Hi, our machine-builder customers keep asking for a six-axis robot arm that they can bolt into their own loading and packing cells. Plan on 1,200 a year. It has to carry 10 kg, everything on the flange included, with the centre of mass up to 100 mm out from the flange and 50 mm off its axis. The wrist centre must reach 1.45 m from the base's turning axis. Speeds from base to flange are 180, 180, 185, 385, 400 and 460°/s, and it should come back to a point within 0.1 mm.

Cells are cramped, so keep the base with its sockets inside 750 x 550 mm and the arm under 300 kg. The base must cover a full turn, the arm must be able to reach over itself and pick up things behind it, and the flange needs a full turn each way. It stands on pedestals that our customers already have, with three M16 threads on a 410 mm circle. Tools fit to ISO 9409-1-40-4-M6. Our control cabinet stays outside the arm and supplies 400 V drive outputs and 24 V.

Expect chips and oil mist. When the drives drop out the arm has to stay where it is, and a fitter must be able to free one joint at a time. If the control ever runs away, the three big joints must meet something solid. After a month switched off the arm must still know its position. The first customers want it delivered with a gripper, a camera and a force sensor, to pick parts about 10 mm thick and up to 0.5 kg.

The designer's answer:

## What 10 kg at full stretch asks of each axis

The worst static case is the arm held out level. With estimated link masses, axis 2 holds (38 × 0.35 + 26 × 0.7 + 15 × 1.1 + 5 × 1.33 + 10 × 1.465) × 9.81 = 680 N·m. The wrist centre is 65 mm behind the flange, so the load hangs 165 mm out and 50 mm aside, 172 mm from axis 5.

| Axis | Load, N·m | Rated / peak, N·m | Ratio | Motor speed, rpm |
|---|---|---|---|---|
| 1 swivel | 97 kg·m² × 3.14 / 0.3 s = 1,015 | 390 / 1,150 | 138 | 4,150 of 4,500 |
| 2 shoulder | 680 | 740 / 1,900 | 121 | 3,630 of 4,500 |
| 3 elbow | 165 | 265 / 660 | 138 | 4,250 of 4,500 |
| 4 roll | 17 | 45 / 110 | 54 | 3,470 of 6,500 |
| 5 bend | 17 | 29 / 56 | 80 | 5,330 of 6,500 |
| 6 turn | 5 | 10 / 30 | 80 | 6,200 of 6,500, with axis 5 turning too |

Axis 2 has the least static margin. Axes 1 to 3 get cycloidal reducers whose own bearings carry the links. Axis 1's bearing sees an estimated 2,130 N·m in the hardest normal move, of 2,450 allowed.

## The cables decide the joints

A harness outside a joint that turns 310° or more needs a long loose loop, so the arm's own harness runs through the middle of axes 1, 3 and 4.

| Choice | Taken | Rejected, and why |
|---|---|---|
| Drive of axis 1 | Hollow reducer, motor 184 mm aside, idler between | Pinion straight on the centre gear: they stand 81 mm apart, so a 115 mm motor comes within 23.5 mm of the axis, where the cable bore needs 27 |
| Lower arm | One beam beside the elbow | A fork: the elbow with its motor is 228 mm wide and reaches 226 mm below its axis, so the fork's gap must be larger both ways |
| Wrist motors | Two across the forearm, with belts | Behind the elbow: nested shafts would fill the roll tube's 32 mm bore, which carries the harness |
| Base stop | Lever that swings 11° each way | Fixed lug: a 32 mm pin and a 24 mm nose at 165 mm radius take 19°, leaving 341° |

The wrist motors put 3 kg about 350 mm ahead of the elbow, which costs axis 3 some 10 N·m. Axis 3 repeats the motor, idler and centre gear of axis 1. Axis 2 has its motor on the axis, and the harness passes it outside in a conduit.

The links are 700 and 600 mm, and the shoulder stands 150 mm forward. The elbow sweeps 310°, over the top, and stops 25° short of the lower arm on either side.

## Taking out the play

Every spur mesh is set on its own to 0.02 mm. An idler turns on an eccentric axle, then the motor slides up to it in a pilot with 0.3 mm of room. On axis 1 two meshes give 0.04 / 64 / 36.75 × 1,515 = 0.03 mm at the flange. The lay shaft of axis 4 runs in fixed bores, so it is picked from five grades of tooth thickness. Axes 5 and 6 use strain-wave units.

## Stopping a runaway

Stretched out at full speed, axis 1 brings ½ × 97 × 3.14² = 480 J, and an estimated 580 J with its drive still pushing at its rated 390 N·m. The lever lands on a polyurethane buffer that gives 28 mm at 41 kN: ½ × 41 × 28 = 574 J. That is too little if the drive pushes at its peak while the arm runs on from 182° to 197°: 480 + 1,150 × 0.26 = 780 J. The buffer must grow, and the stop pin, lever and lugs must be reckoned for the higher force, before release. Axes 2, 3 and 5 meet dampers just beyond their ranges. What axes 2 and 3 bring at full speed, and whether dampers and post bear it, has still to be worked out. Axes 4 and 6 have no hard stop.

## Pieces, materials and processes at 1,200 a year

Each kilogram at the elbow costs the shoulder 6.9 N·m, so the castings from the elbow outward are aluminium.

| Pieces | Material | Process, and what it asks |
|---|---|---|
| Base, frame, lower arm | Ductile iron | Sand cast round cores, milled; drafted walls |
| Elbow housing, forearm, wrist housing, tilt body | Aluminium A356 | Sand cast, milled |
| Nose (bearings of axis 4) | Aluminium A356 | Gravity die cast, milled |
| Motor covers, 3 | Aluminium A380 | Die cast, 2.5 mm walls |
| Rear and side covers, brake box | ABS V0 | Injection moulded |
| Gears, pinions, lay shaft | 16MnCr5 | Turned, hobbed, case-hardened, ground |
| Axles, roll tube, trunnion, tool flange, stop pin | 42CrMo4 | Turned, fits ground where needed |
| Cable sleeves, motor flange, tilt ring, tool adapter | Aluminium 6061-T6 | Turned |
| Motor ribs, connector guard | Aluminium 6063-T6 | Extruded, sawn |
| Brackets, flat covers | S235, S355 | Laser cut, some bent |
| Cable tube | S235 | Bent over a mandrel |
| Gaskets; elbow damper | NBR | Die cut; moulded |

Motors with brakes and resolvers, reducers, bearings, seals, belts, gripper, camera and force sensor are bought.

## Wires that twist and lines that loop

Axis 3 twists the trunk 155° each way over 280 mm, which is 550° a metre where the thickest cables bear 600. The trunk must therefore be tied with the elbow in mid-range. Air, camera and sensor lines leave it at four couplings under the rear cover and loop outside round the forearm's neck to the tool, so these loops can be changed alone.

A board in the base reads the resolvers, and a battery keeps the turn count. Six sealed buttons on the frame each release one brake. They stand 21 mm apart, each in its own 12 mm hole.

## Building it and opening it again

1. Fit the idler, reducer and motor 1 to the frame, set the play, then lower the frame onto the base and screw it from below.
2. Add the shoulder drive, then the lower arm, whose screws are reached through its hub.
3. Build the elbow aside and screw it on. Close the gear case of axis 4 with the forearm and nose as one group.
4. Slide the wrist into the forearm's fork, fit its motors and tension the belts.
5. Fit the tool, draw in the harness while all covers are off, then close, leak-test, fill with oil and calibrate.

The connector plate comes off the rear on a loop of cable for a battery change.

## Check against the brief

| Target | Verdict |
|---|---|
| 10 kg, 100 mm out, 50 mm aside | Static torque met at axes 3 to 6; not shown at axis 2, where 680 of 740 N·m rests on estimated masses: the links must be weighed, and lightened if they bring more than 740; moving duty to be tested |
| Reach 1.45 m | Met: 150 + 700 + 600 mm |
| Six speeds | Met by ratio, all motors within their limits |
| Return within 0.1 mm | To be tested |
| Base 750 x 550 mm | Met: 677 x 484 mm with sockets |
| Under 300 kg | 254 kg specified with tool and cable tube, about 274 kg by the estimated link masses; to be weighed |
| Full turn of base; reach behind | Met: ±180°; the elbow goes over the top |
| Flange a full turn each way | Joint met, ±400°; not met for the tool lines, whose loop bends too tightly near the ends; their life to be tested |
| Pedestal and tool faces | Met: three 18.5 mm holes on 410 mm; ISO 9409-1-40-4-M6 |
| Cabinet outside, 400 V and 24 V | Met for the arm itself; the camera needs 48 V over its data line and the gripper air at 6 bar, and the buyer must be asked who supplies them |
| Chips and oil mist | Gaskets and seals fitted; to be tested |
| Stays put | Spring brake on every axis; holding to be tested |
| Frees one joint | Met for axes 1 and 4 to 6, while the cabinet's 24 V is on; not met for the shoulder and elbow, which sink for as long as their button is held |
| Solid stops on the big joints | Fitted, but axis 1 needs a larger buffer, and axes 2 and 3 lack their sums; full-speed hits to be tested |
| Position after a month off | Battery estimated at 19 months; to be tested |
| 10 mm parts, 0.5 kg | Gripper, camera and force sensor are fitted. Thickness met: jaws span 4 to 16 mm. The part needs 15 N at 3 g. With 70 N a jaw dry friction would give 2 × 70 × 0.2 = 28 N, but oil halves the friction, and at 14 N the part slips. So the gripper presses with 150 N a jaw: 2 × 150 × 0.1 = 30 N, from a body 50 mm high that weighs 340 g; grip on oily parts to be tested |
| 1,200 a year | Processes chosen for it |

Weak spots, none of which I accept:

- With axes 5 and 6 both near their ends, the tool loop bends to 14–18 mm radius where 35 is usual, and it can hook behind the sensor's socket. Such programs must first run slowly. The loop must be led anew, clear of the socket and with 35 mm kept up to the ends of both axes, and tried out; it may swing wider.
- The loop round the neck bends to 27 mm, also under the usual 35, and must be led wider.
- A released shoulder or elbow sinks, so the arm must be propped first. It can crush a fitter who forgets, so each press of their buttons must free the joint for one short pulse only, its length to be tested with 10 kg at full stretch; freeing someone who is pinned then takes longer. They need a timer for each of the two joints on the brake board, whose circuit has to be worked out so that no single fault keeps a brake open. The model below still lacks these pulses, both new loops and the larger buffer of axis 1, and no arm may ship without them.

design.py (build123d, millimetres) builds the pieces and their assembly, and ends with product, the parts list, where each made piece names the folder of its shop programs. Its other words: bodies: what moves as one, the first standing still; joins: how the copies of a body hold; joints: a tree, each at 0 in the pose drawn; stops: copies that meet at the end of a range; couples: gears, screws, belts and cables; followers: pushed along until they touch; order: each copy with the way it comes from, and how far; show: about six seconds of the product at work; stands: false if it is held, hung or bolted down; mounted: what a wall, door or bench holds; pushed: stays until it is moved on; carries: the load of its use; yearly: how many are made in a year; spec: the ratings, loads, sizes and flows of such a product; turn: leaves its place by turning; drives: what moves each axis; tools: tool points with their payload; harnesses: wires and cables with their ends, holds and runs, cut to length; tolerances: datums, sizes and fits that matter, by piece. Part 1 of 5:

FILE: design.py
"""Six-axis industrial arm, 10 kg at 1.45 m, with its cable tube and tool.

Every link is built in a frame of its own: X forward, Y to the robot's left, Z up, with all axes at zero.
"""
import math
from functools import cache
from typing import NamedTuple

from build123d import *


class Holes(NamedTuple):
    """Holes in the face that looks toward side, at that level. steps: (diameter, depth from the face).
    kind tells what the last step is: "through", "blind", "tap", "tap through", "ream", "ream through" or "seat" (milled or bored).
    fits: the diameters that are H7. lead: the chamfer at the mouth of each."""
    side: str
    level: float
    points: list
    steps: list
    kind: str = "through"
    fits: tuple = ()
    lead: float = 0


class Gear(NamedTuple):
    module: float
    teeth: int
    shift: float = 0

    @property
    def pitch(self):
        return self.module * self.teeth / 2

    @property
    def tip(self):
        return self.pitch + self.module * (1 + self.shift)


class Cycloid(NamedTuple):
    """A cycloidal reducer; lengths count from its output face."""
    carrier: float
    carrier_circle: float
    carrier_thread: int
    flange: float
    case_circle: float
    case_screws: int
    case_hole: float
    pilot: float
    flange_face: float
    seat: float
    length: float


def polar(radius, angle, centre=(0, 0)):
    return centre[0] + radius * math.cos(math.radians(angle)), centre[1] + radius * math.sin(math.radians(angle))


def ring(circle, count, first=0, centre=(0, 0)):
    return [polar(circle / 2, first + 360 * k / count, centre) for k in range(count)]


def corners(u0, u1, v0, v1, r):
    """The four corner circles of a rounded rectangle."""
    return [(u1 - r, v0 + r, r), (u1 - r, v1 - r, r), (u0 + r, v1 - r, r), (u0 + r, v0 + r, r)]


def centred(size, r, centre=(0, 0)):
    return corners(*(at + side * length / 2 for at, length in zip(centre, size) for side in (-1, 1)), r)


def both_sides(half):
    """An outline that is symmetric about v = 0, from its half at negative v."""
    return half + [(u, -v, r) for u, v, r in half[::-1]]


def inset(circles, wall):
    return [(u, v, r - wall) for u, v, r in circles]


def included(a, b, opposite):
    """The angle between two sides of a triangle."""
    return math.degrees(math.acos((a * a + b * b - opposite * opposite) / (2 * a * b)))


def throw(centre, turn):
    """Which way an eccentric points, square to the way that it moves its gear; and the centre of its seat."""
    return turn, polar(-ECCENTRIC, turn, centre)


def mark(side, level, point, d=3, depth=0.5):
    """One of the two dots that stand in line when an axis is at zero."""
    return Holes(side, level, [point], [(d, depth)], "blind")


# ---- Axes
SHOULDER_X, SHOULDER_Z, LOWER_ARM, FOREARM, HAND = 150, 486.5, 700, 600, 65
Q2, Q3, Q6 = 24, 13, -30
Q5 = 90 - Q2 - Q3
SHOULDER, ORIGIN = (SHOULDER_X, SHOULDER_Z), [(0, 0)]
DRAFT = 1.5
PITCH = {3: 0.5, 4: 0.7, 5: 0.8, 6: 1, 8: 1.25, 10: 1.5, 12: 1.75}
CAP_HEAD = {3: (5.5, 2.5), 4: (7, 3), 5: (8.5, 4), 6: (10, 5), 8: (13, 6), 10: (16, 8)}  # ISO 4762: head, key

# ---- Gears
PINION, IDLER, CENTRE_GEAR = Gear(2, 17), Gear(2, 56), Gear(2, 64)
ROLL_PINION, LAY_WHEEL, ROLL_GEAR = Gear(1, 14, 0.3), Gear(1, 84, -0.3), Gear(1, 126, -0.3)
MITRE = Gear(1.25, 20)
# Each mesh has a setting of its own, to 0.02 of play: 0.03 at the flange from axis 1, and 1.3 arcmin on axis 4. An idler is first turned to its centre gear on its eccentric;
# the lay shaft runs in fixed bores, and is picked from five grades of tooth thickness, 0.01 apart; then each motor is slid to its wheel.
# The flanks are ground after hardening, those of the pinions with 0.005 of crown; here the hob cuts them to size
BACKLASH = 0.01  # off each tooth
ECCENTRIC, ECCENTRIC_TURN, FLOAT = 0.4, 35, 0.3  # throw, degrees each way, and the room round the pilots of motors 1, 3 and 4 and of the pinion cap
GEAR_WIDTH = 16
IDLER_ARM, PINION_ARM = CENTRE_GEAR.pitch + IDLER.pitch, IDLER.pitch + PINION.pitch

# ---- Reducers
HEAVY = Cycloid(170, 136, 10, 250, 233, 16, 9, 200, 20, 44, 75)
MAIN = Cycloid(150, 116, 10, 222, 204, 16, 9, 184, 20, 44, 75)
LIGHT = Cycloid(116, 90, 8, 174, 160, 12, 6.6, 140, 12, 30, 58)
INPUT_PILOT, INPUT_CIRCLE = 62, 76
SLIP, CLOSE = 0.04, 0.02  # off the shaft; the close one on the pilots that centre a motor on its reducer, to 0.03 over three of them
TIGHT, DRIVEN, K5 = 0.02, 0.03, 0.01  # interference: ground or reamed press fits, the large dowels, bearing rings that shoulders locate
O_GROOVE, O_WIDTH = 1.6, 2.8  # for 2 mm cord: squeezed 20%, the groove filled to 70%
GASKET, GASKET_FREE = 1, 1.2  # under every cover of a room with plugs or belts

# ---- Motors: the large frame has a 95 pilot and M8 on 130, the small one a 40 pilot and M5 on 63
LARGE, LARGE_PILOT, LARGE_CIRCLE, LARGE_SHAFT, LARGE_FLANGE = 115, 95, 130, 19, 12
SHORT_MOTOR, LONG_MOTOR, MOTOR_COVER = 92, 138, 38
SMALL, SMALL_PILOT, SMALL_CIRCLE, SMALL_SHAFT, SMALL_FLANGE, SMALL_LENGTH = 54, 40, 63, 8, 6, 112

MOTOR_SECTION = [(*polar(math.hypot(u, v), math.degrees(math.atan2(v, u)) + a), r) for a in (0, 90, 180, 270)
                 for u, v, r in ((LARGE / 2 - 6, 28, 6), (46, 46, -9), (28, LARGE / 2 - 6, 6))]
COVER_SECTION = [(*polar(math.hypot(u, v), math.degrees(math.atan2(v, u)) + a), r) for a in (0, 90, 180, 270)
                 for u, v, r in ((LARGE / 2 - 7, 26, 6), (35.5, 35.5, -4.5), (26, LARGE / 2 - 7, 6))]
MOTOR_COVER_SCREWS, MOTOR_COVER_FOOT = ring(100, 4, 45), 4
OUTLET_HALF, GLAND_PITCH, GLAND_END, GLAND_HIGH, GLAND_BORE = 18, 16, 72, 10, 6.5
OUTLET = [(OUTLET_HALF, 0, 0), *((side * (OUTLET_HALF - 2.1), 2 * GLAND_HIGH - 1.2, 1) for side in (1, -1)), (-OUTLET_HALF, 0, 0)]  # its flanks lean 3 degrees, under the gland's lips
RIB_WIDTH, RIB_LENGTH, RIB_HEIGHT, RIB_COUNT = 66, 128, 10, 15
CROSS_PIN = 11  # from the motor's flange

# ---- Base
BASE_R, BASE_TOP, BASE_WALL, BASE_REAR, BOX_HALF, BOX_TOP = 242, 171, 16, -402, 140, 160
CARRIER_1, BASE_ROOF, SLEEVE_1, SLEEVE_3 = 168, 145, 52, 40
BASE_BOX, BASE_MOUTH = corners(BASE_REAR - 5, -60, -BOX_HALF, BOX_HALF, 14), corners(-112, 112, 26, BOX_TOP - 26, 14)
FLOOR_BOLTS, COVER_RECESS = ring(410, 3), 10
SWING_PIVOT, SWING_PAD, SWING_D, SWING_SUNK, SWING_THICK = (-340, 0), 165, 30, 18, 50
SWING, SWING_FLANK, SWING_LENGTH, SWING_NOSE = 11, 44, 198, 12  # swung so far, the lever's flank lies flat on a buffer, at this y; its length, and half its nose
# The pin lands the lever on a buffer at 182 degrees. Stretched out with 10 kg at full speed the arm brings 480 J, and 580 J with its drive still pushing:
# the buffer gives 28 (40%) at 41 kN, and the arm stands 17 degrees on. The pin then bears 32 kN and bends with 265 MPa; the iron has 270 MPa at most, of 320
SWING_PIN, SWING_PIN_D, SWING_BUFFER = (-212, SWING_PAD + SWING_THICK / 2), 16, (56, 70)
LUG_FACE, LUG_BACK, LUG_HALF, LUG_TOP = SWING_FLANK + SWING_BUFFER[1], 135, 45, 218
ROOF_SEAT_R, BOSS_R, SWING_PAD_R, MARK_1 = 78, 108, 34, (0, -143)
BASE = {
    "carrier pilot": Holes("+Z", BASE_TOP, ORIGIN, [(HEAVY.carrier, BASE_TOP - CARRIER_1), (SLEEVE_1, BASE_TOP - BASE_ROOF)], "seat", (HEAVY.carrier, SLEEVE_1), 0.5),
    "carrier screws": Holes("+Z", CARRIER_1, ring(HEAVY.carrier_circle, 12, 15), [(11, CARRIER_1 - BASE_ROOF)]),
    "bolt seats": Holes("+Z", 42, FLOOR_BOLTS, [(40, 2)], "seat"),
    "floor bolts": Holes("-Z", 0, FLOOR_BOLTS, [(18.5, 40)]),
    "guide sleeves": Holes("-Z", 0, FLOOR_BOLTS[1:], [(35, 10)], "seat", (35,), 0.5),
    "cover recess": Holes("-Z", 0, ORIGIN, [(332, COVER_RECESS)], "seat"),
    "cover screws": Holes("-Z", COVER_RECESS, ring(314, 6, 30), [(5, 10)], "tap"),
    "sleeve screws": Holes("-Z", BASE_ROOF, ring(66, 3), [(4, 10)], "tap"),
    "bracket screws": Holes("-Z", 78, [(-114, 0), (-134, 0)], [(5, 10)], "tap"),
    "swing seat": Holes("+Z", SWING_PAD, [SWING_PIVOT], [(SWING_D, SWING_SUNK)], "seat", (SWING_D,), 0.5),
    "swing pivot": Holes("+Z", SWING_PAD - SWING_SUNK, [SWING_PIVOT], [(10, 15)], "tap"),
    **{f"swing pin {side}": Holes(side, out * LUG_BACK, [SWING_PIN], [(SWING_PIN_D - DRIVEN, LUG_BACK + 1 - LUG_FACE)], "ream through") for side, out in (("+Y", 1), ("-Y", -1))},
    "mark 1": mark("+Z", BASE_TOP, MARK_1),
    "earth screw": Holes("-X", BASE_REAR + 32, [(50, 36)], [(5, 10)], "tap"),
    "plate screws": Holes("-X", BASE_REAR, [(y, z) for y in (-118, 0, 118) for z in (16, 144)], [(5, 10)], "tap"),
}

# ---- Frame
HUB_R, HUB_BOTTOM, HUB_TOP = 139, 175, 270
DECK_BOTTOM, DECK_PARTING, DECK_TOP, LOBE_TOP, PEDESTAL_TOP = 232, 262, 295, 323, 345
LOBE, LOBE_R, LOBE_CORNER, DECK_R, DECK_FRONT_R = (-72, 43), 100, (-174, 84, 10), 114, 126
MOTOR_1_ARM, MOTOR_1_ANGLE = 184, 174
MOTOR_1 = polar(MOTOR_1_ARM, MOTOR_1_ANGLE)
PEDESTAL = [(MOTOR_1[0] + u, MOTOR_1[1] + v, r) for u, v, r in both_sides([(-60, -20, 17), (-42, -42, 20), (42, -42, 20)])]
PEDESTAL_FOOT = DECK_TOP - 10
IDLER_1 = polar(IDLER_ARM, MOTOR_1_ANGLE - included(IDLER_ARM, MOTOR_1_ARM, PINION_ARM))
THROW_1 = throw(IDLER_1, -90)  # all three screws of the axle lie clear of the motor
GEARS_1, CASE_1, AXLE_REACH = 256, CARRIER_1 + HEAVY.seat, 44
PINION_BOSS, PINION_BEARING = 251, (15, 32, 9)
PINION_SPIGOT, PINION_CIRCLE, PINION_FLANGE, PINION_FACE = 40, 56, 66, DECK_BOTTOM + 2  # this bearing's cap centres itself on the pinion as set, and is clamped last
EGG = [(*SHOULDER, 135), (72, 322, 36), (140, 378, 92)]
EGG_LEFT, EGG_PARTING, EGG_RIGHT, MOTOR_2_FACE, MOTOR_FLANGE_R = 18, -8, -64, 40, 102
CARRIER_2, FLANGE_PILOT = -72, 160
CASE_2 = CARRIER_2 + MAIN.seat
STOP_PIN, STOP_BOSS, STOP_BOSS_R, STOP_D, STOP_SUNK = (165, 0), 222, 27, 30, 35
SWIVEL_MOUTH, SLEEVE_TOP, TRUNK = 54, LOBE_TOP - 11, 16  # over the sleeve's end a grommet shuts the frame's bore round the sheathed trunk
GUARD_FLOOR = 338
GUARD_POSTS = [(-60, 82), (-62, 2), (-22, 60)]
SHOULDER_DAMPER, POST_D, POST_SUNK, DAMPER_LENGTH = polar(140, 234, SHOULDER), 36, 40, 60
EGG_PLUGS = [(160, 316), (86, 317), (85, 379), (231, 378)]  # two fill and vent the gear room of axis 1, two blank off holes for equipment
OIL_COUPLING, EYE_SCREW = (160, 372), (62, 408)
EGG_POCKET, EGG_PAD, EGG_RIB = corners(138, 162, 593, 610, 4), corners(105, 131, 304, 326, 10), polar(134, 151, SHOULDER)
WITNESS = (-32, 156)
WITNESS_PAD = [(-14, 90, 8), (-14, 160, 8), (-20, 176, 8), (-39, 178, 8), (-60, 163, 8), (-60, 90, 8)]
AXLE_CIRCLE, AXLE_SHANK, AXLE_HEAD, AXLE_BUSH, AXLE_FLOOR, AXLE_SEAL, SLOT_AT = 33, 24, 41, 23, 65, -8, 90


def axle_holes(side, level, turn, centre, above):
    """Where an idler's axle goes through the wall, and its bush into the wall behind the gear."""
    out = 1 if side[0] == "+" else -1
    return {"axle seat": Holes(side, level + out * above, [centre], [(AXLE_HEAD + 1, above), (AXLE_SHANK, above + 38)], "seat", (AXLE_SHANK,), 0.5),
            "axle foot": Holes(side, level - out * AXLE_FLOOR, [centre], [(AXLE_BUSH, 9)], "seat", (AXLE_BUSH,)),
            "axle screws": Holes(side, level, ring(AXLE_CIRCLE, 3, turn + SLOT_AT, centre), [(4, 8)], "tap")}


def stop_holes(name, side, level, centre, d, sunk):
    """The socket that takes a stop's bending, and the thread that only keeps it in."""
    floor = level + sunk * (1 if side[0] == "-" else -1)
    return {f"{name} socket": Holes(side, level, [centre], [(d, sunk)], "seat", (d,), 0.5), name: Holes(side, floor, [centre], [(14, 5), (12, 25)], "tap")}


AXLE_1 = GEARS_1 + GEAR_WIDTH + AXLE_REACH
MARK_2 = polar(133.7, math.degrees(math.atan2(*WITNESS[::-1])), SHOULDER)
FRAME = {
    "reducer 1 seat": Holes("-Z", HUB_BOTTOM, ORIGIN, [(HEAVY.flange + 4, CASE_1 - HUB_BOTTOM), (HEAVY.pilot, 73)], "seat", (HEAVY.pilot,), 1),
    "reducer 1 screws": Holes("-Z", CASE_1, ring(HEAVY.case_circle, HEAVY.case_screws), [(8, 18)], "tap"),
    "sleeve seal": Holes("-Z", 281, ORIGIN, [(68, 8), (SWIVEL_MOUTH, LOBE_TOP - 281)], "seat", (68,), 0.5),
    **stop_holes("stop pin", "-Z", STOP_BOSS, STOP_PIN, STOP_D, STOP_SUNK),
    "motor 1 seat": Holes("+Z", PEDESTAL_TOP, [MOTOR_1], [(LARGE_PILOT + FLOAT, 5)], "seat"),
    "motor 1 screws": Holes("+Z", PEDESTAL_TOP, ring(LARGE_CIRCLE, 4, 45, MOTOR_1), [(8, 15)], "tap"),
    "pinion cap": Holes("-Z", DECK_BOTTOM, [MOTOR_1], [(PINION_FLANGE + 2, 2), (PINION_SPIGOT + 2 * O_WIDTH, 2 + O_GROOVE), (PINION_SPIGOT + FLOAT, PINION_BOSS + 1 - DECK_BOTTOM)], "seat"),
    "pinion cap screws": Holes("-Z", PINION_FACE, ring(PINION_CIRCLE, 3, 0, MOTOR_1), [(5, 8)], "tap"),
    **axle_holes("+Z", AXLE_1, *THROW_1, PEDESTAL_TOP - AXLE_1),
    "rear bracket screws": Holes("+Z", PEDESTAL_TOP, [(-251, 4), (-251, 34)], [(6, 14)], "tap"),
    "fixture holes": Holes("+Z", DECK_TOP, [polar(76, 110, MOTOR_1), polar(76, 255, MOTOR_1), polar(HUB_R - 7, 45), polar(HUB_R - 7, 290)], [(5, DECK_TOP - HUB_BOTTOM)]),
    "guard screws": Holes("+Z", GUARD_FLOOR, GUARD_POSTS, [(6, 12)], "tap"),
    "reducer 2 seat": Holes("-Y", EGG_RIGHT, [SHOULDER], [(226, CASE_2 - EGG_RIGHT), (MAIN.pilot, 69), (FLANGE_PILOT, EGG_LEFT - EGG_RIGHT)], "seat", (MAIN.pilot, FLANGE_PILOT), 1),
    "reducer 2 screws": Holes("-Y", CASE_2, ring(MAIN.case_circle, MAIN.case_screws, 0, SHOULDER), [(8, 18)], "tap"),
    **stop_holes("damper post", "-Y", EGG_RIGHT, SHOULDER_DAMPER, POST_D, POST_SUNK),
    "flange seal": Holes("+Y", EGG_LEFT, [SHOULDER], [(FLANGE_PILOT + 2 * O_WIDTH, O_GROOVE)], "seat"),
    "flange screws": Holes("+Y", EGG_LEFT, [polar(89, a, SHOULDER) for a in (90, 196, 270, 344)], [(6, 8)], "tap"),
    "plug seats": Holes("+Y", EGG_LEFT, EGG_PLUGS, [(20, 3)], "seat"),
    "plugs": Holes("+Y", EGG_LEFT - 3, EGG_PLUGS, [(8, 14)], "tap"),
    "oil ways": Holes("+Y", EGG_LEFT - 3, EGG_PLUGS[:2], [(6.8, 38)], "blind"),
    "coupling seat": Holes("+Y", EGG_LEFT, [OIL_COUPLING], [(20, 2)], "seat"),
    "oil coupling": Holes("+Y", EGG_LEFT - 2, [OIL_COUPLING], [(8, 12)], "tap"),
    "eye screw": Holes("+Y", EGG_LEFT, [EYE_SCREW], [(8, 14)], "tap"),
    "mark 1": mark("-Y", 2 - HUB_R, (0, HUB_BOTTOM + 5), depth=1),
    "mark 2": mark("+Z", MARK_2[1] + 0.3, (MARK_2[0], EGG_RIGHT + 7)),
}

# ---- Lower arm: rows of height, rear edge, front edge, inner face
ARM_ROWS = [(0, -79, 79, -80), (90, -75, 96, -81), (190, -70, 101, -83), (300, -66, 89, -86), (440, -60, 64, -95), (570, -55, 55, -100), (700, -54, 54, -101)]
ARM_PARTING, ARM_RIM, ARM_WALL = -154, -172, 9
LOW_HUB_R, TOP_HUB_R, LOW_MOUTH_R, TOP_MOUTH_R, CARRIER_3 = 85, 70, 68, 55, -98
LOW_SEAT, TOP_SEAT, ARM_BRACKET, SEAT_SUNK, SEAT_WIDTH = -90, -110, -112, 3, 20
ELBOW = (0, LOWER_ARM)
CORE_HOLE = corners(-7, 29, 284, 324, 14)
# The damper of axis 3 sits round a cast rib, and the housing's ear meets one flank or the other: 55 x 12 of it, 25 thick
DAMPER_PAD, DAMPER_HIGH, DAMPER_FOOT, DAMPER_SCREWS = CARRIER_3 + 3, 15, 4, [(-14, 483), (14, 483)]
DAMPER_BLOCK, DAMPER_TAB, DAMPER_RIB = corners(-34, 34, 492, 555, 4), corners(-22, 22, 475, 497, 6), corners(-9, 9, 499, 548, 4)
ARM = {
    "carrier 2 pilot": Holes("+Y", CARRIER_2 + 3, ORIGIN, [(MAIN.carrier, 3)], "seat", (MAIN.carrier,), 0.5),
    "carrier 2 screws": Holes("+Y", CARRIER_2, ring(MAIN.carrier_circle, 12, 15), [(11, CARRIER_2 - LOW_SEAT)]),
    "carrier 3 pilot": Holes("+Y", CARRIER_3 + 3, [ELBOW], [(LIGHT.carrier, 3), (SLEEVE_3, CARRIER_3 + 3 - TOP_SEAT)], "seat", (LIGHT.carrier, SLEEVE_3), 0.5),
    "carrier 3 screws": Holes("+Y", CARRIER_3, ring(LIGHT.carrier_circle, 12, 15, ELBOW), [(9, CARRIER_3 - TOP_SEAT)]),
    "top seat": Holes("-Y", TOP_SEAT - SEAT_SUNK, [ELBOW], [(2 * TOP_MOUTH_R - 4, SEAT_SUNK)], "seat"),
    "damper screws": Holes("+Y", DAMPER_PAD, DAMPER_SCREWS, [(6, 16)], "tap through"),
    "earth screw": Holes("-Y", ARM_BRACKET, [(30, 18)], [(5, 10)], "tap"),
    "equipment pad": Holes("+Y", -94, [(-45, 446)], [(8, 10)], "tap"),
    "mark screws": Holes("+Y", -76, [(WITNESS[0] + u, WITNESS[1]) for u in (-10, 10)], [(3, 6)], "tap"),
    "sleeve screws": Holes("+Y", CARRIER_3, ring(54, 3, 0, ELBOW), [(4, CARRIER_3 - TOP_SEAT)], "tap through"),
    "bracket screws": Holes("-Y", ARM_BRACKET, [(0, 8), (0, 28)], [(5, 10)], "tap"),
    "low cover screws": Holes("-Y", ARM_RIM, ring(152, 6), [(5, 9)], "tap"),
    "top cover screws": Holes("-Y", ARM_RIM, ring(124, 4, 45, ELBOW), [(5, 9)], "tap"),
}
HUB_COVER, GROMMET_HOLE, CONDUIT = 3, 60, 24

# ---- Elbow
MOTOR_3_ARM, MOTOR_3_ANGLE, MOTOR_3_PAD = 126, -87, 5
MOTOR_3 = polar(MOTOR_3_ARM, MOTOR_3_ANGLE)
MOTOR_3_FOOT = centred((LARGE + 2, LARGE + 2), 12, MOTOR_3)
IDLER_3 = polar(IDLER_ARM, MOTOR_3_ANGLE + included(IDLER_ARM, MOTOR_3_ARM, PINION_ARM))
THROW_3 = throw(IDLER_3, math.degrees(math.atan2(IDLER_3[1], IDLER_3[0])) + 270)
DRUM = [(0, 0, 100), (13, -146, 80), (85, -100, 72)]
DRUM_RIGHT, WEB_LEFT, SKIRT, SKIRT_R, SKIRT_ROOT, CASE_3, DRUM_WALL = -78, -71, -92, 96, -60, CARRIER_3 + LIGHT.seat, -13
GEARS_3 = DRUM_RIGHT + AXLE_REACH
EAR, AXLE_PAD = (198, -38, 13), 2
EAR_HALF = [(70, -30, 22), (135, -40, -15), EAR]  # its flank lies 24.5 degrees off the forearm
HOOD_REAR, HOOD_LOW, HOOD_HIGH, HOOD_DEPTH, PLASTIC_WALL = -175, -56, 104, 85, 2.5
HOOD_DOME, DOME_DEPTH, POST_BAR = corners(-142, 36, -36, 40, 30), 160, 140  # the trunk runs on along axis 3 under this dome, to the bar of its post
HOOD_SCREWS = [(x, z) for z in (HOOD_LOW + 6, HOOD_HIGH - 6) for x in (-125, 60)]
CABLE_NOTCH = -76
HOOD_LEADS = [(CABLE_NOTCH + 10, 11, 8.5), (CABLE_NOTCH - 10, 12, 11)]  # to motor 3 and to the tool: x, y, diameter
GEAR_WALL, GEAR_FLOOR, NOSE_FACE, NOSE_LUGS, NOSE_END = 108, 122, 160, 175, 229
LAY_ANGLE = 97
LAY_SHAFT = polar(ROLL_PINION.pitch + ROLL_GEAR.pitch, LAY_ANGLE)
MOTOR_4 = polar(ROLL_PINION.pitch + LAY_WHEEL.pitch, -18, LAY_SHAFT)
ROLL_CASE = [(0, 0, 74), (*polar(SMALL_CIRCLE / 2, 0, MOTOR_4), 13), (*LAY_SHAFT, 53)]
NOSE_SCREWS = [(81, 66), (-67, 60), polar(76, 225), polar(76, 315), polar(55, 65, LAY_SHAFT), polar(55, 135, LAY_SHAFT)]  # all clear of the forearm
NOSE_DOWELS, CASE_LUG = [polar(77, 2), polar(54, 100, LAY_SHAFT)], 26
LAY_SEAT, ROLL_SEAT = 22 - K5, 72 - K5  # the lay seat is warmed by 50 degrees before the gear case is closed, so that its bearing slides in
CAP_D, CAP_FLANGE, CAP_CIRCLE, CAP_SEAT, CAP_THICK = 28, 43, 35, NOSE_FACE + 12, 4
NOSE_PLUG = polar(34, LAY_ANGLE, LAY_SHAFT)
NOSE_SEAL, NOSE_GROOVE = inset(ROLL_CASE, 4.5), 3
HOSE_BRACKET_SCREWS = [(0, -204), (30, -204)]
DRUM_PLUGS = [(94, -140), (-28, -193)]
HOUSING = {
    "reducer 3 seat": Holes("-Y", SKIRT, ORIGIN, [(178, CASE_3 - SKIRT), (LIGHT.pilot, 52)], "seat", (LIGHT.pilot,), 1),
    "reducer 3 screws": Holes("-Y", CASE_3, ring(LIGHT.case_circle, LIGHT.case_screws), [(6, 14)], "tap"),
    "sleeve seal": Holes("-Y", DRUM_WALL, ORIGIN, [(52, 7), (42, -DRUM_WALL)], "seat", (52,), 0.5),
    **axle_holes("-Y", DRUM_RIGHT, *THROW_3, AXLE_PAD),
    "motor 3 seat": Holes("+Y", MOTOR_3_PAD, [MOTOR_3], [(LARGE_PILOT + FLOAT, 4), (60, MOTOR_3_PAD - DRUM_WALL)], "seat"),
    "motor 3 screws": Holes("+Y", MOTOR_3_PAD, ring(LARGE_CIRCLE, 4, 45, MOTOR_3), [(8, 15)], "tap"),
    "hood screws": Holes("+Y", 0, HOOD_SCREWS, [(4, 8)], "tap"),
    "fixture holes": Holes("+Y", 0, HOOD_SCREWS[::2], [(3.3, -DRUM_WALL)]),
    "ear": Holes("-Y", SKIRT, [EAR[:2]], [(6.6, WEB_LEFT - SKIRT)]),
    "mark 3": mark("-Y", SKIRT, (0, 92)),
    "fixture boss": Holes("+Y", 0, [polar(67, -55, DRUM[1][:2])], [(8, -DRUM_RIGHT)]),
    "angle screws": Holes("+Y", 0, [(-52, -19), (-38, -19), (13, -44), (27, -44)], [(4, 8)], "tap"),
    "bracket screws": Holes("+Y", 0, HOSE_BRACKET_SCREWS, [(6, 13)], "tap"),
    "plug seats": Holes("+Y", 0, DRUM_PLUGS, [(16, 1.5)], "seat"),
    "oil plugs": Holes("+Y", -1.5, DRUM_PLUGS, [(8, -DRUM_WALL - 1.5)], "tap through"),
    "tube seal": Holes("+X", GEAR_FLOOR, ORIGIN, [(58, 7), (47, GEAR_FLOOR - GEAR_WALL)], "seat", (58,), 0.5),
    "lay bearing": Holes("+X", GEAR_FLOOR, [LAY_SHAFT], [(88, 0.5), (LAY_SEAT, 7), (16, 8)], "seat", (LAY_SEAT,), 0.5),
    "motor 4 seat": Holes("+X", GEAR_FLOOR, [MOTOR_4], [(SMALL_PILOT + FLOAT, GEAR_FLOOR - GEAR_WALL)], "seat", (SMALL_PILOT + FLOAT,)),
    "motor 4 screws": Holes("-X", GEAR_WALL, ring(SMALL_CIRCLE, 4, 0, MOTOR_4), [(5, 9)], "tap"),
    "nose screws": Holes("+X", NOSE_FACE, NOSE_SCREWS, [(6, 17)], "tap"),
    "nose dowels": Holes("+X", NOSE_FACE, NOSE_DOWELS, [(6 - TIGHT, 9)], "ream"),
}
ROLL_BEARINGS, ROLL_GEAR_AT, ROLL_GEAR_WIDTH, LAY_WHEEL_AT, LAY_WHEEL_WIDTH = (166, 205), 144, 14, 123, 9
NOSE = {
    "rear bearing": Holes("-X", NOSE_FACE, ORIGIN, [(ROLL_SEAT, ROLL_BEARINGS[0] + 12 - NOSE_FACE)], "seat", (ROLL_SEAT,), 1),
    "lay cap": Holes("+X", CAP_SEAT + 9, [LAY_SHAFT], [(CAP_FLANGE + 1, 9)], "seat"),
    "cap bore": Holes("-X", NOSE_FACE, [LAY_SHAFT], [(CAP_D, CAP_SEAT + 1 - NOSE_FACE)], "seat", (CAP_D,)),  # in one holding with the dowel holes and the roll bearing's seat
    "cap screws": Holes("+X", CAP_SEAT, ring(CAP_CIRCLE, 3, LAY_ANGLE, LAY_SHAFT), [(3, 7)], "tap"),
    "mark 4": mark("+Z", 45, (NOSE_END - 4, 0), depth=1.5),
    "screws": Holes("-X", NOSE_FACE, NOSE_SCREWS, [(6.6, NOSE_LUGS - NOSE_FACE)]),
    "dowels": Holes("-X", NOSE_FACE, NOSE_DOWELS, [(6.02, 8)], "ream"),
    "plug seat": Holes("+X", NOSE_FACE + 13, [NOSE_PLUG], [(18, 1)], "seat"),
    "oil plug": Holes("+X", NOSE_FACE + 12, [NOSE_PLUG], [(8, 12)], "tap through"),
    "front bearing": Holes("+X", NOSE_END, ORIGIN, [(ROLL_SEAT, NOSE_END - ROLL_BEARINGS[1])], "seat", (ROLL_SEAT,), 1),
}
CAP_MOUTH = Holes("+X", CAP_SEAT, [LAY_SHAFT], [(CAP_D, 1)], "seat", (CAP_D,), 0.5)  # leads the O-ring in

# ---- Forearm, along the roll axis from the elbow
NECK, NECK_R, NECK_CIRCLE, TUBE_FLANGE, BODY_REAR, FORK_ROOT, FORK_END = 245, 54, 88, 8, 258, 420, 510
BODY_HALF, BODY_HIGH, FORK_HALF, FORK_WALL, SIDE_COVER = 84, 52, 50, 60, 22
MOTOR_5, MOTOR_6, MOTOR_PLATE, BELT_AT, BELT_WIDTH = 379.5, 319.5, 5, 91, 9  # 3M belts of 537 and 657
PULLEY_TEETH, PULLEY_R = 32, 14.9  # HTD 3M
PLATE_SLOTS = [(x, z) for x in (-17, 17) for z in (-36.5, 36.5)]
BELT_SLACK, BELT_TAKE_UP = 5.5, 2  # the travel of a motor, to lift its belt over the flanges and to tension it
SIDE_SCREWS = [(x, z) for x in (272, 422, 548) for z in (-37, 37)]
WINDOW = [(284, 0, 11), (320, 0, 11)]
WRIST_DOWELS = [(446, 0), (488, 0)]
WRIST_SCREWS = [(x, z) for x, _ in WRIST_DOWELS for z in (-20, 20)]
CLAMP_AT, CLAMP_PAD, CLAMP_HALF, TUBE_D = 290, 54, 27, 34
FOREARM_HOLES = {
    "tube pilot": Holes("-X", NECK, ORIGIN, [(50, 6)], "seat", (50,), 0.5),
    "tube screws": Holes("-X", NECK, ring(NECK_CIRCLE, 8, 22.5), [(6, 14)], "tap"),
    "clamp screws": Holes("+Z", CLAMP_PAD, [(CLAMP_AT, -26), (CLAMP_AT, 26)], [(6, 12)], "tap"),
    "angle screws": Holes("+Y", BODY_HALF, [(271, -7), (271, 7)], [(4, 8)], "tap"),
    "wrist dowels": Holes("+Y", FORK_WALL + 1, WRIST_DOWELS, [(8.02, FORK_WALL + 1 - FORK_HALF)], "ream through"),
}
for _side, _out in (("+Y", 1), ("-Y", -1)):
    FOREARM_HOLES |= {
        f"plate screws {_side}": Holes(_side, _out * BODY_HALF, [((MOTOR_5 if _out > 0 else MOTOR_6) + x, z) for x, z in PLATE_SLOTS], [(4, 9)], "tap"),
        f"cover screws {_side}": Holes(_side, _out * BODY_HALF, SIDE_SCREWS[:4], [(4, 9)], "tap"),
        f"wrist screws {_side}": Holes(_side, _out * (FORK_WALL + 1), WRIST_SCREWS, [(16, 1), (9, FORK_WALL + 1 - FORK_HALF)]),
    }

# ---- Wrist, from its centre
CHEEK, CHEEK_R, CHEEK_SEAT, CHEEK_CIRCLE, CHEEK_ROOT = 43, 50, 64, 71, FORK_END - FOREARM + 0.5
TONGUE_HIGH, TONGUE_NOSE, TONGUE_END, TONGUE_HALF = 34, -62, FORK_ROOT - FOREARM + 3, FORK_HALF - SLIP
TONGUE_RIBS = [([(-130, 0, 4.5), (-70, 0, 4.5)], 18), ([(-102, -32, 4.5), (-102, 32, 4.5)], 15)]  # outline, height
RIM_FREE = 6  # so much of the tool flange's rim stands out of the tilt ring, for a tool that centres on it: ISO 9409-1
TILT_HALF, TILT_R, TILT_FACE, RING_R, RING_END, RING_CIRCLE = 41, 40, 44, 38, HAND - RIM_FREE, 63
TRUNNION_CIRCLE, TRUNNION_END, OUTPUT_5_CIRCLE = 46, 80, 27
BUMPER, BUMPER_STEM = (14, 4.5), (6, 6)
WRIST = {
    "fork dowels": Holes("+Y", TONGUE_HALF, [(x - FOREARM, z) for x, z in WRIST_DOWELS], [(8 - TIGHT, 11)], "ream"),
    "bumpers": Holes("+X", TONGUE_NOSE - 0.5, [(0, -25), (0, 25)], [(BUMPER_STEM[0], BUMPER_STEM[1] + 1)], "blind"),
    "mark 5": mark("+Z", CHEEK_R, (0, CHEEK + 4)),
}
for _side, _out in (("+Y", 1), ("-Y", -1)):
    WRIST |= {
        f"cheek bore {_side}": Holes(_side, _out * BODY_HALF, ORIGIN, [(81, BODY_HALF - CHEEK_SEAT), (62, BODY_HALF - CHEEK)], "seat", (62,), 0.5),
        f"cheek screws {_side}": Holes(_side, _out * CHEEK_SEAT, ring(CHEEK_CIRCLE, 6), [(4, 10)], "tap"),
        f"cover screws {_side}": Holes(_side, _out * BODY_HALF, [(x - FOREARM, z) for x, z in SIDE_SCREWS[4:]], [(4, 9)], "tap"),
        f"fork screws {_side}": Holes(_side, _out * TONGUE_HALF, [(x - FOREARM, z) for x, z in WRIST_SCREWS], [(8, 17)], "tap"),
    }
TILT = {
    "output pilot": Holes("+Y", TILT_HALF, ORIGIN, [(44, 2)], "seat", (44,), 0.3),
    "output screws": Holes("+Y", TILT_HALF - 2, ring(OUTPUT_5_CIRCLE, 6), [(5.5, 9)]),
    "trunnion bore": Holes("-Y", -TILT_HALF, ORIGIN, [(36, TILT_HALF + 30)], "seat", (36,), 0.5),
    "trunnion screws": Holes("-Y", -TILT_HALF, ring(TRUNNION_CIRCLE, 4, 45), [(4, 8)], "tap"),
    "reducer 6 seat": Holes("+X", TILT_FACE, ORIGIN, [(54, 20), (32, TILT_FACE - 6)], "seat", (54,), 0.5),
    "ring screws": Holes("+X", TILT_FACE, ring(RING_CIRCLE, 8, 22.5), [(3, 8)], "tap"),
    "plug seat": Holes("-Z", -TILT_R, ORIGIN, [(16, 1.5)], "seat"),
    "grease way": Holes("-Z", 1.5 - TILT_R, ORIGIN, [(6.8, 23)]),
    "grease plug": Holes("-Z", 1.5 - TILT_R, ORIGIN, [(8, 10)], "tap"),
    "mark 5": mark("+Z", TILT_R, (0, TILT_HALF - 4)),
}

# ---- Tool flange (ISO 9409-1-40-4-M6) and tool; z runs out of the flange
FLANGE_D, FLANGE_THICK, FLANGE_RECESS, FLANGE_CIRCLE = 50, 10, 25, 40
FLANGE = {
    "tool screws": Holes("+Z", 0, ring(FLANGE_CIRCLE, 4, 45), [(6, FLANGE_THICK)], "tap through"),
    "dowel": Holes("+Z", 0, [(FLANGE_CIRCLE / 2, 0)], [(6, FLANGE_THICK)], "ream through"),
    "output screws": Holes("+Z", 0, [polar(19, a) for a in (75, 105, 165, 195, 255, 285)], [(8, 4.5), (4.5, FLANGE_THICK)]),
    "mark 6": mark("-X", -FLANGE_D / 2, (0, -1.8), 2),
}
ADAPTER_D, ADAPTER_END, SENSOR_END, SPACER_D, SPACER_END, TOOL_PLATE_END, GRIPPER_END = 102, 24, 54, 88, 92, 104, 154
SENSOR_CIRCLE, SPACER_CIRCLE, CAMERA_AT, FINGER, JAW_AT, JAW_STROKE = 86, 70, 64, 8, 10, 6
ADAPTER = {
    "flange screws": Holes("+Z", ADAPTER_END, FLANGE["tool screws"].points, [(11, ADAPTER_END - 7), (6.6, ADAPTER_END)]),
    "dowel": Holes("+Z", ADAPTER_END, FLANGE["dowel"].points, [(6 - TIGHT, ADAPTER_END)], "ream through"),
    "sensor screws": Holes("+Z", ADAPTER_END, ring(SENSOR_CIRCLE, 4, 45), [(5, 12)], "tap"),
}
SPACER = {"screws": Holes("+Z", SPACER_END, ring(SPACER_CIRCLE, 4), [(5.5, SPACER_END - SENSOR_END)])}
LINE_ANGLE = 126
LINE_EAR = polar(64, LINE_ANGLE)
TOOL_PLATE_OUTLINE = [(0, 0, 48), (56, -24, -8), (CAMERA_AT - 3, -13, 3), (CAMERA_AT - 3, 13, 3), (56, 24, -8),
                      (0, 0, 48), (*polar(57, LINE_ANGLE - 23), -8), (*LINE_EAR, 13), (*polar(57, LINE_ANGLE + 23), -8)]
TOOL_PLATE = {
    "spacer screws": Holes("+Z", TOOL_PLATE_END, SPACER["screws"].points, [(10, 6), (5.5, 12)]),
    "grommet": Holes("+Z", TOOL_PLATE_END, [LINE_EAR], [(16, 12)]),
    "gripper screws": Holes("-Z", SPACER_END, [(-16, 0), (16, 0)], [(4.5, 12)]),
    "camera screws": Holes("+X", CAMERA_AT, [(-7, 98), (7, 98)], [(4, 10)], "tap"),
}
FINGER_OUTLINE = [(-44, 163, 6), (16, 163, 6), (50, 177, 3), (36, 187, 5), (-44, 182, 6), (-50, 173, 6)]
FINGER_HOLES = {"jaw screws": Holes("+Z", FINGER, [(-6, 165), (6, 165)], [(4, FINGER)], "tap through")}

# ---- Connector guard and what it carries
GUARD_FOOT, GUARD_TOP, GUARD_LID, GUARD_WALL, GUARD_PITCH = GUARD_FLOOR + 4, 459, 3, 3, 4.5
GUARD_FRONT, GUARD_CORNER, GUARD_END = 10, (-86, 68, 30), -30
GUARD_PORTS, GUARD_LIP = [(4, 91), (-78, 91), (-109, -24), (-20, 91)], 24
GUARD_OUTLINE = [(GUARD_FRONT - 3, -39, 5), (GUARD_FRONT - 3, 96, 5), (*GUARD_CORNER[:2], 33), (-114, -39, 5)]
LID_GLAND, LID_GROMMET = (-99, 66), (-84, 8)
LID_SLOTS = [[(x, y, r), (-126, y, r)] for (x, y), r in ((LID_GLAND, 3.5), (LID_GROMMET, 5.5))]  # the leads of motor 1 and the tool's lines go in from the side
BRAKE_BOARD, BRAKE_BOARD_AT, BRAKE_HEADER, BOARD, STANDOFF = (80, 54), (-42, 55), (0, -17), 1.6, 12
# The six keys stand in a zigzag, 21 apart, each flush in a hole of its own in the steel guard: a finger on one, or between two, presses no other
BUTTONS, BUTTON_HOLE, BUTTON_KEY = [(-73 + 11 * k, 55 + 18 * (k % 2)) for k in range(6)], 12, 7
BUTTON_GUARD, BUTTON_GUARD_AT, BUTTON_GUARD_SCREWS = 2, (BRAKE_BOARD_AT[0], 70), [(-76, 70), (-8, 64), (-40, 49)]
BOX_WALL, BOX_BOSS, BOX_RIM = 2, 3, BOARD + STANDOFF - GUARD_LID - GASKET  # from the underside of the brake board
BOX_OUTLINE = inset(centred(BRAKE_BOARD, 3), -1 - BOX_WALL)
HOSE_ARM_SCREWS, HOSE_ARM_PEGS = [(60, 492), (73, 483)], (-11, -36)

# ---- Connector plate; u to the robot's left, v up
PLATE = 4
MEASURING_BOARD, MEASURING_BOARD_AT = (104, 90), (-54, 80)
POWER_SOCKET, SIGNAL_SOCKET, BATTERY = (82, 80), (22, 116), (18, 62)
POWER_SCREWS, POWER_FLANGE, POWER_CUT_OUT = [(u, v) for u in (-16, 16) for v in (-51.5, 51.5)], (43, 113), (35, 86)  # heavy-duty housing size 16B
SIGNAL_SCREWS, BATTERY_SCREWS = ring(28, 4, 45), [(0, -30), (0, 30)]

# ---- Nets, in the order of the pins
AXES = range(1, 7)
BRAKE_AMPS = {axis: 0.5 if axis < 4 else 0.3 for axis in AXES}
BRAKE_PINS = [*(f"BRAKE{axis}" for axis in AXES), "RELEASE", "+24V", *["GND"] * 8]
SERIAL_PINS, BATTERY_PINS = ["+24V", "GND", "A", "B"], ["BATTERY", "GND"]
RESOLVER_PINS = {axis: ["EXC_MAIN" if axis < 4 else "EXC_WRIST", f"SIN{axis}", f"COS{axis}"] for axis in AXES}  # each in a screened pair with its return
RESOLVER_HEADERS = {"J2": (1, 2), "J3": (3, 4), "J6": (5, 6)}
PAIR_PINS = [(1, 10, 2), (3, 12, 11), (4, 13, 5), (6, 15, 14), (7, 16, 8), (9, 18, 17)]  # signal, return and screen of the six pairs on a header

# ---- Cable tube: corners of its centre line, on the forearm
TUBE_PATH = [(268, 0, CLAMP_PAD + CLAMP_HALF), (365, 0, CLAMP_PAD + CLAMP_HALF), (468, 175, 255), (511, 212, -44), (560, 190, -112)]
TUBE_BEND, TUBE_WALL, TOOL_LINES = 60, 1.5, 10


def board_holes(size):
    return [(u * (size[0] / 2 - 4.5), v * (size[1] / 2 - 4.5)) for u in (-1, 1) for v in (-1, 1)]


# ---------------------------------------------------------------- modelling helpers

def way(side):
    return Vector(*((1 if side[0] == "+" else -1) * (axis == side[1]) for axis in "XYZ"))


def spot(side, level, point=(0, 0)):
    """The place on a face that looks toward side; point gives the two other coordinates."""
    at = list(point)
    at.insert("XYZ".index(side[1]), level)
    return Plane(at, x_dir=(0, 1, 0) if side[1] == "X" else (1, 0, 0), z_dir=way(side)).location


def across(axis, level):
    """The sketch plane square to an axis."""
    return {"X": Plane.YZ.offset(level), "Y": Plane.XZ.offset(-level), "Z": Plane.XY.offset(level)}[axis]


def tangent_normals(circles):
    """Which way the straight after each circle of an outline looks."""
    return [math.degrees(math.atan2(b[1] - a[1], b[0] - a[0]) - math.acos((a[2] - b[2]) / math.dist(a[:2], b[:2])))
            for a, b in zip(circles, [*circles[1:], circles[0]])]


def outline(circles):
    """The face inside lines and arcs drawn anticlockwise round circles (u, v, r); a negative r is a hollow, 0 a corner."""
    if len(circles) == 1:
        (u, v, r), = circles
        return Face(Wire.make_circle(r, Plane((u, v, 0))))
    normals, edges = tangent_normals(circles), []
    for k, (u, v, r) in enumerate(circles):
        before, after, following = normals[k - 1], normals[k], circles[(k + 1) % len(circles)]
        turn = (after - before) % 360 - 360 * (r < 0)
        if r:
            edges.append(Edge.make_three_point_arc(*(polar(r, before + turn * f, (u, v)) for f in (0, 0.5, 1))))
        edges.append(Edge.make_line(polar(r, after, (u, v)), polar(following[2], after, following[:2])))
    return Face(Wire(edges))


def prism(circles, axis, start, end, draft=0, edge=0):
    """An outline extruded along an axis from start to end, narrowing by draft, with its far edge rounded."""
    with BuildPart() as body:
        extrude(outline(circles), abs(end - start), dir=(0, 0, 1), taper=draft)
        if edge:
            fillet(body.faces().sort_by(Axis.Z)[-1].edges(), edge)
        plane = across(axis, start)
        if (end > start) == (axis == "Y"):
            mirror(about=Plane.XY, mode=Mode.REPLACE)
    return body.part.solid().moved(plane.location)


def parted(circles, axis, low, parting, high, edges=(0, 0)):
    """A cast body: widest at its parting, drafted both ways."""
    return prism(circles, axis, parting, low, DRAFT, edges[0]) + prism(circles, axis, parting, high, DRAFT, edges[1])


def turned(profile, at=Location()):
    """A closed profile of (radius, z) or (radius, z, corner radius), revolved about Z."""
    with BuildPart() as body:
        with BuildSketch(Plane.XZ) as section:
            Polygon(*[p[:2] for p in profile], align=None)
            for r, z, corner in (p for p in profile if len(p) == 3):
                fillet(section.vertices().sort_by_distance((r, z, 0))[0], corner)
        revolve(axis=Axis.Z)
    return body.part.solid().moved(at)


def tube(bore, outside, z0, z1):
    return [(bore / 2, z0), (outside / 2, z0), (outside / 2, z1), (bore / 2, z1)]


def drill_of(holes):
    """Diameter and full depth of the drill that makes the last step."""
    d, depth = holes.steps[-1]
    if holes.kind.startswith("tap"):
        return round(d - PITCH[d] + 0.001, 1), depth + 2 * PITCH[d]
    return (round(d - 0.2, 1), depth + 1) if holes.kind.startswith("ream") else (d, depth)


def hole_profile(holes):
    profile, top = [(0, 0)], 0
    for d, depth in holes.steps:
        lead = holes.lead * (d in holes.fits)
        profile += [(d / 2 + lead, -top), (d / 2, -top - lead)][not lead:] + [(d / 2, -depth)]
        top = depth
    if holes.kind in ("tap", "ream", "blind"):
        d, full = drill_of(holes)
        profile += [(d / 2, -top), (d / 2, -full)] * (full > top)
        top = full + d / 2 * math.tan(math.radians(20))
    return profile + [(0, -top)]


def cut(*features):
    """Takes holes and seats out of the part being built."""
    for holes in features:
        tool = turned(hole_profile(holes))
        add([tool.moved(spot(holes.side, holes.level, p)) for p in holes.points], mode=Mode.SUBTRACT)


def blend(part, body, radius):
    """Adds a body to the part being built, with a cast fillet where they meet."""
    add(body)
    fillet(part.edges(Select.NEW), radius)


# ---------------------------------------------------------------- castings

@cache
def base_skin():
    with BuildPart() as part:
        add(turned([(0, 0), (BASE_R, 0), (BASE_R - 4, 100, 25), (112, 152, 12), (BOSS_R, BASE_TOP), (0, BASE_TOP)]))
        add(prism(BASE_BOX, "Z", 0, BOX_TOP, DRAFT, 8))
        split(bisect_by=Plane.YZ.offset(BASE_REAR))
        add(prism([(*SWING_PIVOT, SWING_PAD_R)], "Z", BOX_TOP - 2, SWING_PAD, 10))
        for out in (1, -1):
            add(prism(corners(SWING_PIN[0] - LUG_HALF, SWING_PIN[0] + LUG_HALF, *sorted((out * (LUG_FACE - 1), out * LUG_BACK)), 7), "Z", BOX_TOP - 10, LUG_TOP, DRAFT, 4))
        add(prism([(*MARK_1, 9), (0, -95, 12)], "Z", 136, BASE_TOP, 3))
        for angle in (0, 120, 240):
            add(prism([(205, 0, 38), (280, 0, 60)], "Z", 160, 42, 4, 6).rotate(Axis.Z, angle), mode=Mode.SUBTRACT)
    return part.part


@cache
def base_room():
    with BuildPart() as part:
        add(turned([(0, 0), (148, 0), (148, 25), (172, 25), (186, BASE_WALL), (BASE_R - BASE_WALL - 1, BASE_WALL, 8), (BASE_R - BASE_WALL - 3, 89, 12), (96, BASE_ROOF - 7), (88, BASE_ROOF + 2),
                    (ROOF_SEAT_R, BASE_ROOF + 2), (ROOF_SEAT_R, BASE_ROOF), (0, BASE_ROOF)]))
        add(prism(BASE_MOUTH, "X", BASE_REAR, BASE_REAR + 30))
        add(prism(corners(BASE_WALL + 2 - BOX_HALF, BOX_HALF - BASE_WALL - 2, BASE_WALL, BOX_TOP - BASE_WALL, 14), "X", -190, BASE_REAR + 17, 0, 8))
        add(prism(corners(BASE_WALL + 2 - BOX_HALF, BOX_HALF - BASE_WALL - 2, 25, BOX_TOP - BASE_WALL, 14), "X", -190, -80))
        for angle in (0, 120, 240):
            add(prism([(205, 0, 52), (280, 0, 74)], "Z", 0, 160).rotate(Axis.Z, angle), mode=Mode.SUBTRACT)
        bracket = BASE["bracket screws"]
        add(prism([(*p, 13) for p in bracket.points], "Z", 150, bracket.level, 3), mode=Mode.SUBTRACT)
        add(prism([(*SWING_PIVOT, 25)], "Z", 150, 122, 3, 4), mode=Mode.SUBTRACT)
        (y, z), face = BASE["earth screw"].points[0], BASE["earth screw"].level
        add(prism([(y, z, 9), (y, 10, 11)], "X", face + 18, face), mode=Mode.SUBTRACT)
    return part.part


def make_base():
    with BuildPart() as part:
        add(base_skin())
        add(base_room(), mode=Mode.SUBTRACT)
        cut(*BASE.values())
    return part.part

@cache
def frame_skin():
    with BuildPart() as part:
        add(parted([(0, 0, DECK_FRONT_R), (*LOBE, DECK_R), (*MOTOR_1, 86)], "Z", DECK_BOTTOM, DECK_PARTING, DECK_TOP, (6, 6)))
        add(parted([(0, 0, HUB_R)], "Z", HUB_BOTTOM, DECK_PARTING, HUB_TOP, (0, 2)))
        blend(part, prism([(*LOBE, LOBE_R), LOBE_CORNER, (*LOBE, LOBE_R), (0, 0, 44)], "Z", DECK_TOP - 5, LOBE_TOP, DRAFT, 6), 4)
        add(prism(PEDESTAL, "Z", PEDESTAL_FOOT, PEDESTAL_TOP, DRAFT))
        add(parted(EGG, "Y", EGG_RIGHT, EGG_PARTING, EGG_LEFT, (3, 9)))
        add(prism(corners(28, 100, EGG_RIGHT + 1, EGG_LEFT - 2, 10), "Z", DECK_TOP - 5, LOBE_TOP + 8, DRAFT, 6))  # foot of the shoulder
        add(parted([(152, 0, 21), (110, 0, 21)], "Z", DECK_BOTTOM, DECK_PARTING, 301, (2, 9)))
        add(parted([(*STOP_PIN, STOP_BOSS_R), (115, 0, STOP_BOSS_R + 5)], "Z", STOP_BOSS, DECK_PARTING, 290, (2, 9)))
        for post in GUARD_POSTS:
            add(prism([(*post, 10)], "Z", LOBE_TOP - 2, GUARD_FLOOR, 5))
        add(prism(EGG_PAD, "Y", EGG_LEFT - 1, EGG_LEFT + 2, 10, 1))
        add(parted([(*EGG_RIB, 4)], "Y", -24, EGG_PARTING, 8, (2, 2)))
        add(prism(EGG_POCKET, "Y", EGG_LEFT, EGG_LEFT - 5, 10, 2), mode=Mode.SUBTRACT)
    return part.part


@cache
def frame_room():
    with BuildPart() as part:
        add(parted([(0, 0, 110), (*LOBE, DECK_R - 12), (*MOTOR_1, 68)], "Z", 248, DECK_PARTING, 281, (4, 4)))
        add(prism([(*MOTOR_1, 43)], "Z", 275, PEDESTAL_TOP))
        add(prism([(-62, 92, 36), (-30, 78, 28)], "Z", 275, LOBE_TOP - 13, DRAFT, 5))
        add(prism([(78, 272, 18), (112, 286, -14), (170, 322, 16), (86, 322, 20)], "Y", EGG_RIGHT + 13, -22))
        add(prism([(*IDLER_1, 19)], "Z", 246, AXLE_1 - AXLE_FLOOR, 10), mode=Mode.SUBTRACT)
        add(prism([(*MOTOR_1, 25)], "Z", 246, PINION_BOSS, 10), mode=Mode.SUBTRACT)
    return part.part


def oil_gallery():
    """From the filling coupling into the gear room of axis 2."""
    return prism([(*OIL_COUPLING, 9), (170, 412, 9)], "Y", -3, 7)


def make_frame():
    with BuildPart() as part:
        add(frame_skin())
        add([frame_room(), oil_gallery()], mode=Mode.SUBTRACT)
        cut(*FRAME.values())
    return part.part


def arm_section(z, rear, front, inner, wall):
    """Flat outside, drafted flanks, and an inner face of three facets."""
    middle, flat = (rear + front) / 2, (front - rear) / 7
    circles = [(front - 12, ARM_PARTING, 12), (front - 14, inner - 22, 12), (middle + flat, inner - 30, 30),
               (middle - flat, inner - 30, 30), (rear + 14, inner - 22, 12), (rear + 12, ARM_PARTING, 12)]
    return outline(inset(circles, wall)).moved(Pos(0, 0, z))


@cache
def lower_arm_skin():
    with BuildPart() as part:
        loft([arm_section(*row, 0) for row in ARM_ROWS])
        add(parted([(0, 0, LOW_HUB_R)], "Y", ARM_RIM, ARM_PARTING, CARRIER_2 + 3))
        add(parted([(*ELBOW, TOP_HUB_R)], "Y", ARM_RIM, ARM_PARTING, CARRIER_3 + 3))
        add(prism(WITNESS_PAD, "Y", -110, ARM["mark screws"].level, 3, 2))
        add(prism(corners(-58, -28, 428, 464, 9), "Y", -125, ARM["equipment pad"].level, 3, 2))
        add(parted(corners(2, 68, 468, 514, 10), "Y", ARM_PARTING - 6, ARM_PARTING, DAMPER_PAD, (3, 0)))  # lug of the damper
        add(prism(corners(-37, 37, 472, 558, 7), "Y", -122, DAMPER_PAD, 3))
        add(prism(DAMPER_RIB, "Y", DAMPER_PAD, DAMPER_PAD + DAMPER_HIGH, 2, 1))
        add(parted([(0, LOWER_ARM + 58, 14), (0, LOWER_ARM + 85, 4)], "Y", ARM_PARTING - 6, ARM_PARTING, CARRIER_3))  # points at the mark of axis 3
        add(parted(corners(70, 95, 296, 326, 5), "Y", ARM_PARTING - 6, ARM_PARTING, -104, (2, 2)))  # pad for a hose clamp
    return part.part


@cache
def lower_arm_room():
    with BuildPart() as part:
        loft([arm_section(*row, ARM_WALL) for row in ARM_ROWS])
        add(prism([(0, 0, LOW_HUB_R - 1)], "Y", ARM_RIM, ARM_RIM + 15), mode=Mode.SUBTRACT)
        add(prism([(*ELBOW, TOP_HUB_R - 1)], "Y", ARM_RIM, ARM_RIM + 15), mode=Mode.SUBTRACT)
        add(prism([(*ELBOW, 62)], "Y", TOP_SEAT - SEAT_SUNK, 0), mode=Mode.SUBTRACT)
        add(prism([(0, 0, 78)], "Y", LOW_SEAT - SEAT_SUNK, 0), mode=Mode.SUBTRACT)
        add(prism([(0, 0, LOW_MOUTH_R)], "Y", ARM_RIM, LOW_SEAT - SEAT_SUNK))
        add(prism([(*ELBOW, TOP_MOUTH_R)], "Y", ARM_RIM, TOP_SEAT - SEAT_SUNK))
        add(prism([(*p, 11) for p in ARM["bracket screws"].points], "Y", LOW_SEAT, ARM_BRACKET, 3), mode=Mode.SUBTRACT)
        add(prism([(*ARM["earth screw"].points[0], 9)], "Y", LOW_SEAT, ARM_BRACKET, 3), mode=Mode.SUBTRACT)
        add(prism(CORE_HOLE, "Y", -110, -80))
    return part.part


def make_lower_arm():
    with BuildPart() as part:
        add(lower_arm_skin())
        add(lower_arm_room(), mode=Mode.SUBTRACT)
        add(turned(tube(2 * (LOW_MOUTH_R - 1 - SEAT_WIDTH), 2 * (LOW_MOUTH_R - 1), 0, SEAT_SUNK), spot("-Y", LOW_SEAT)), mode=Mode.SUBTRACT)  # seat of the carrier screws
        cut(*ARM.values())
    return part.part
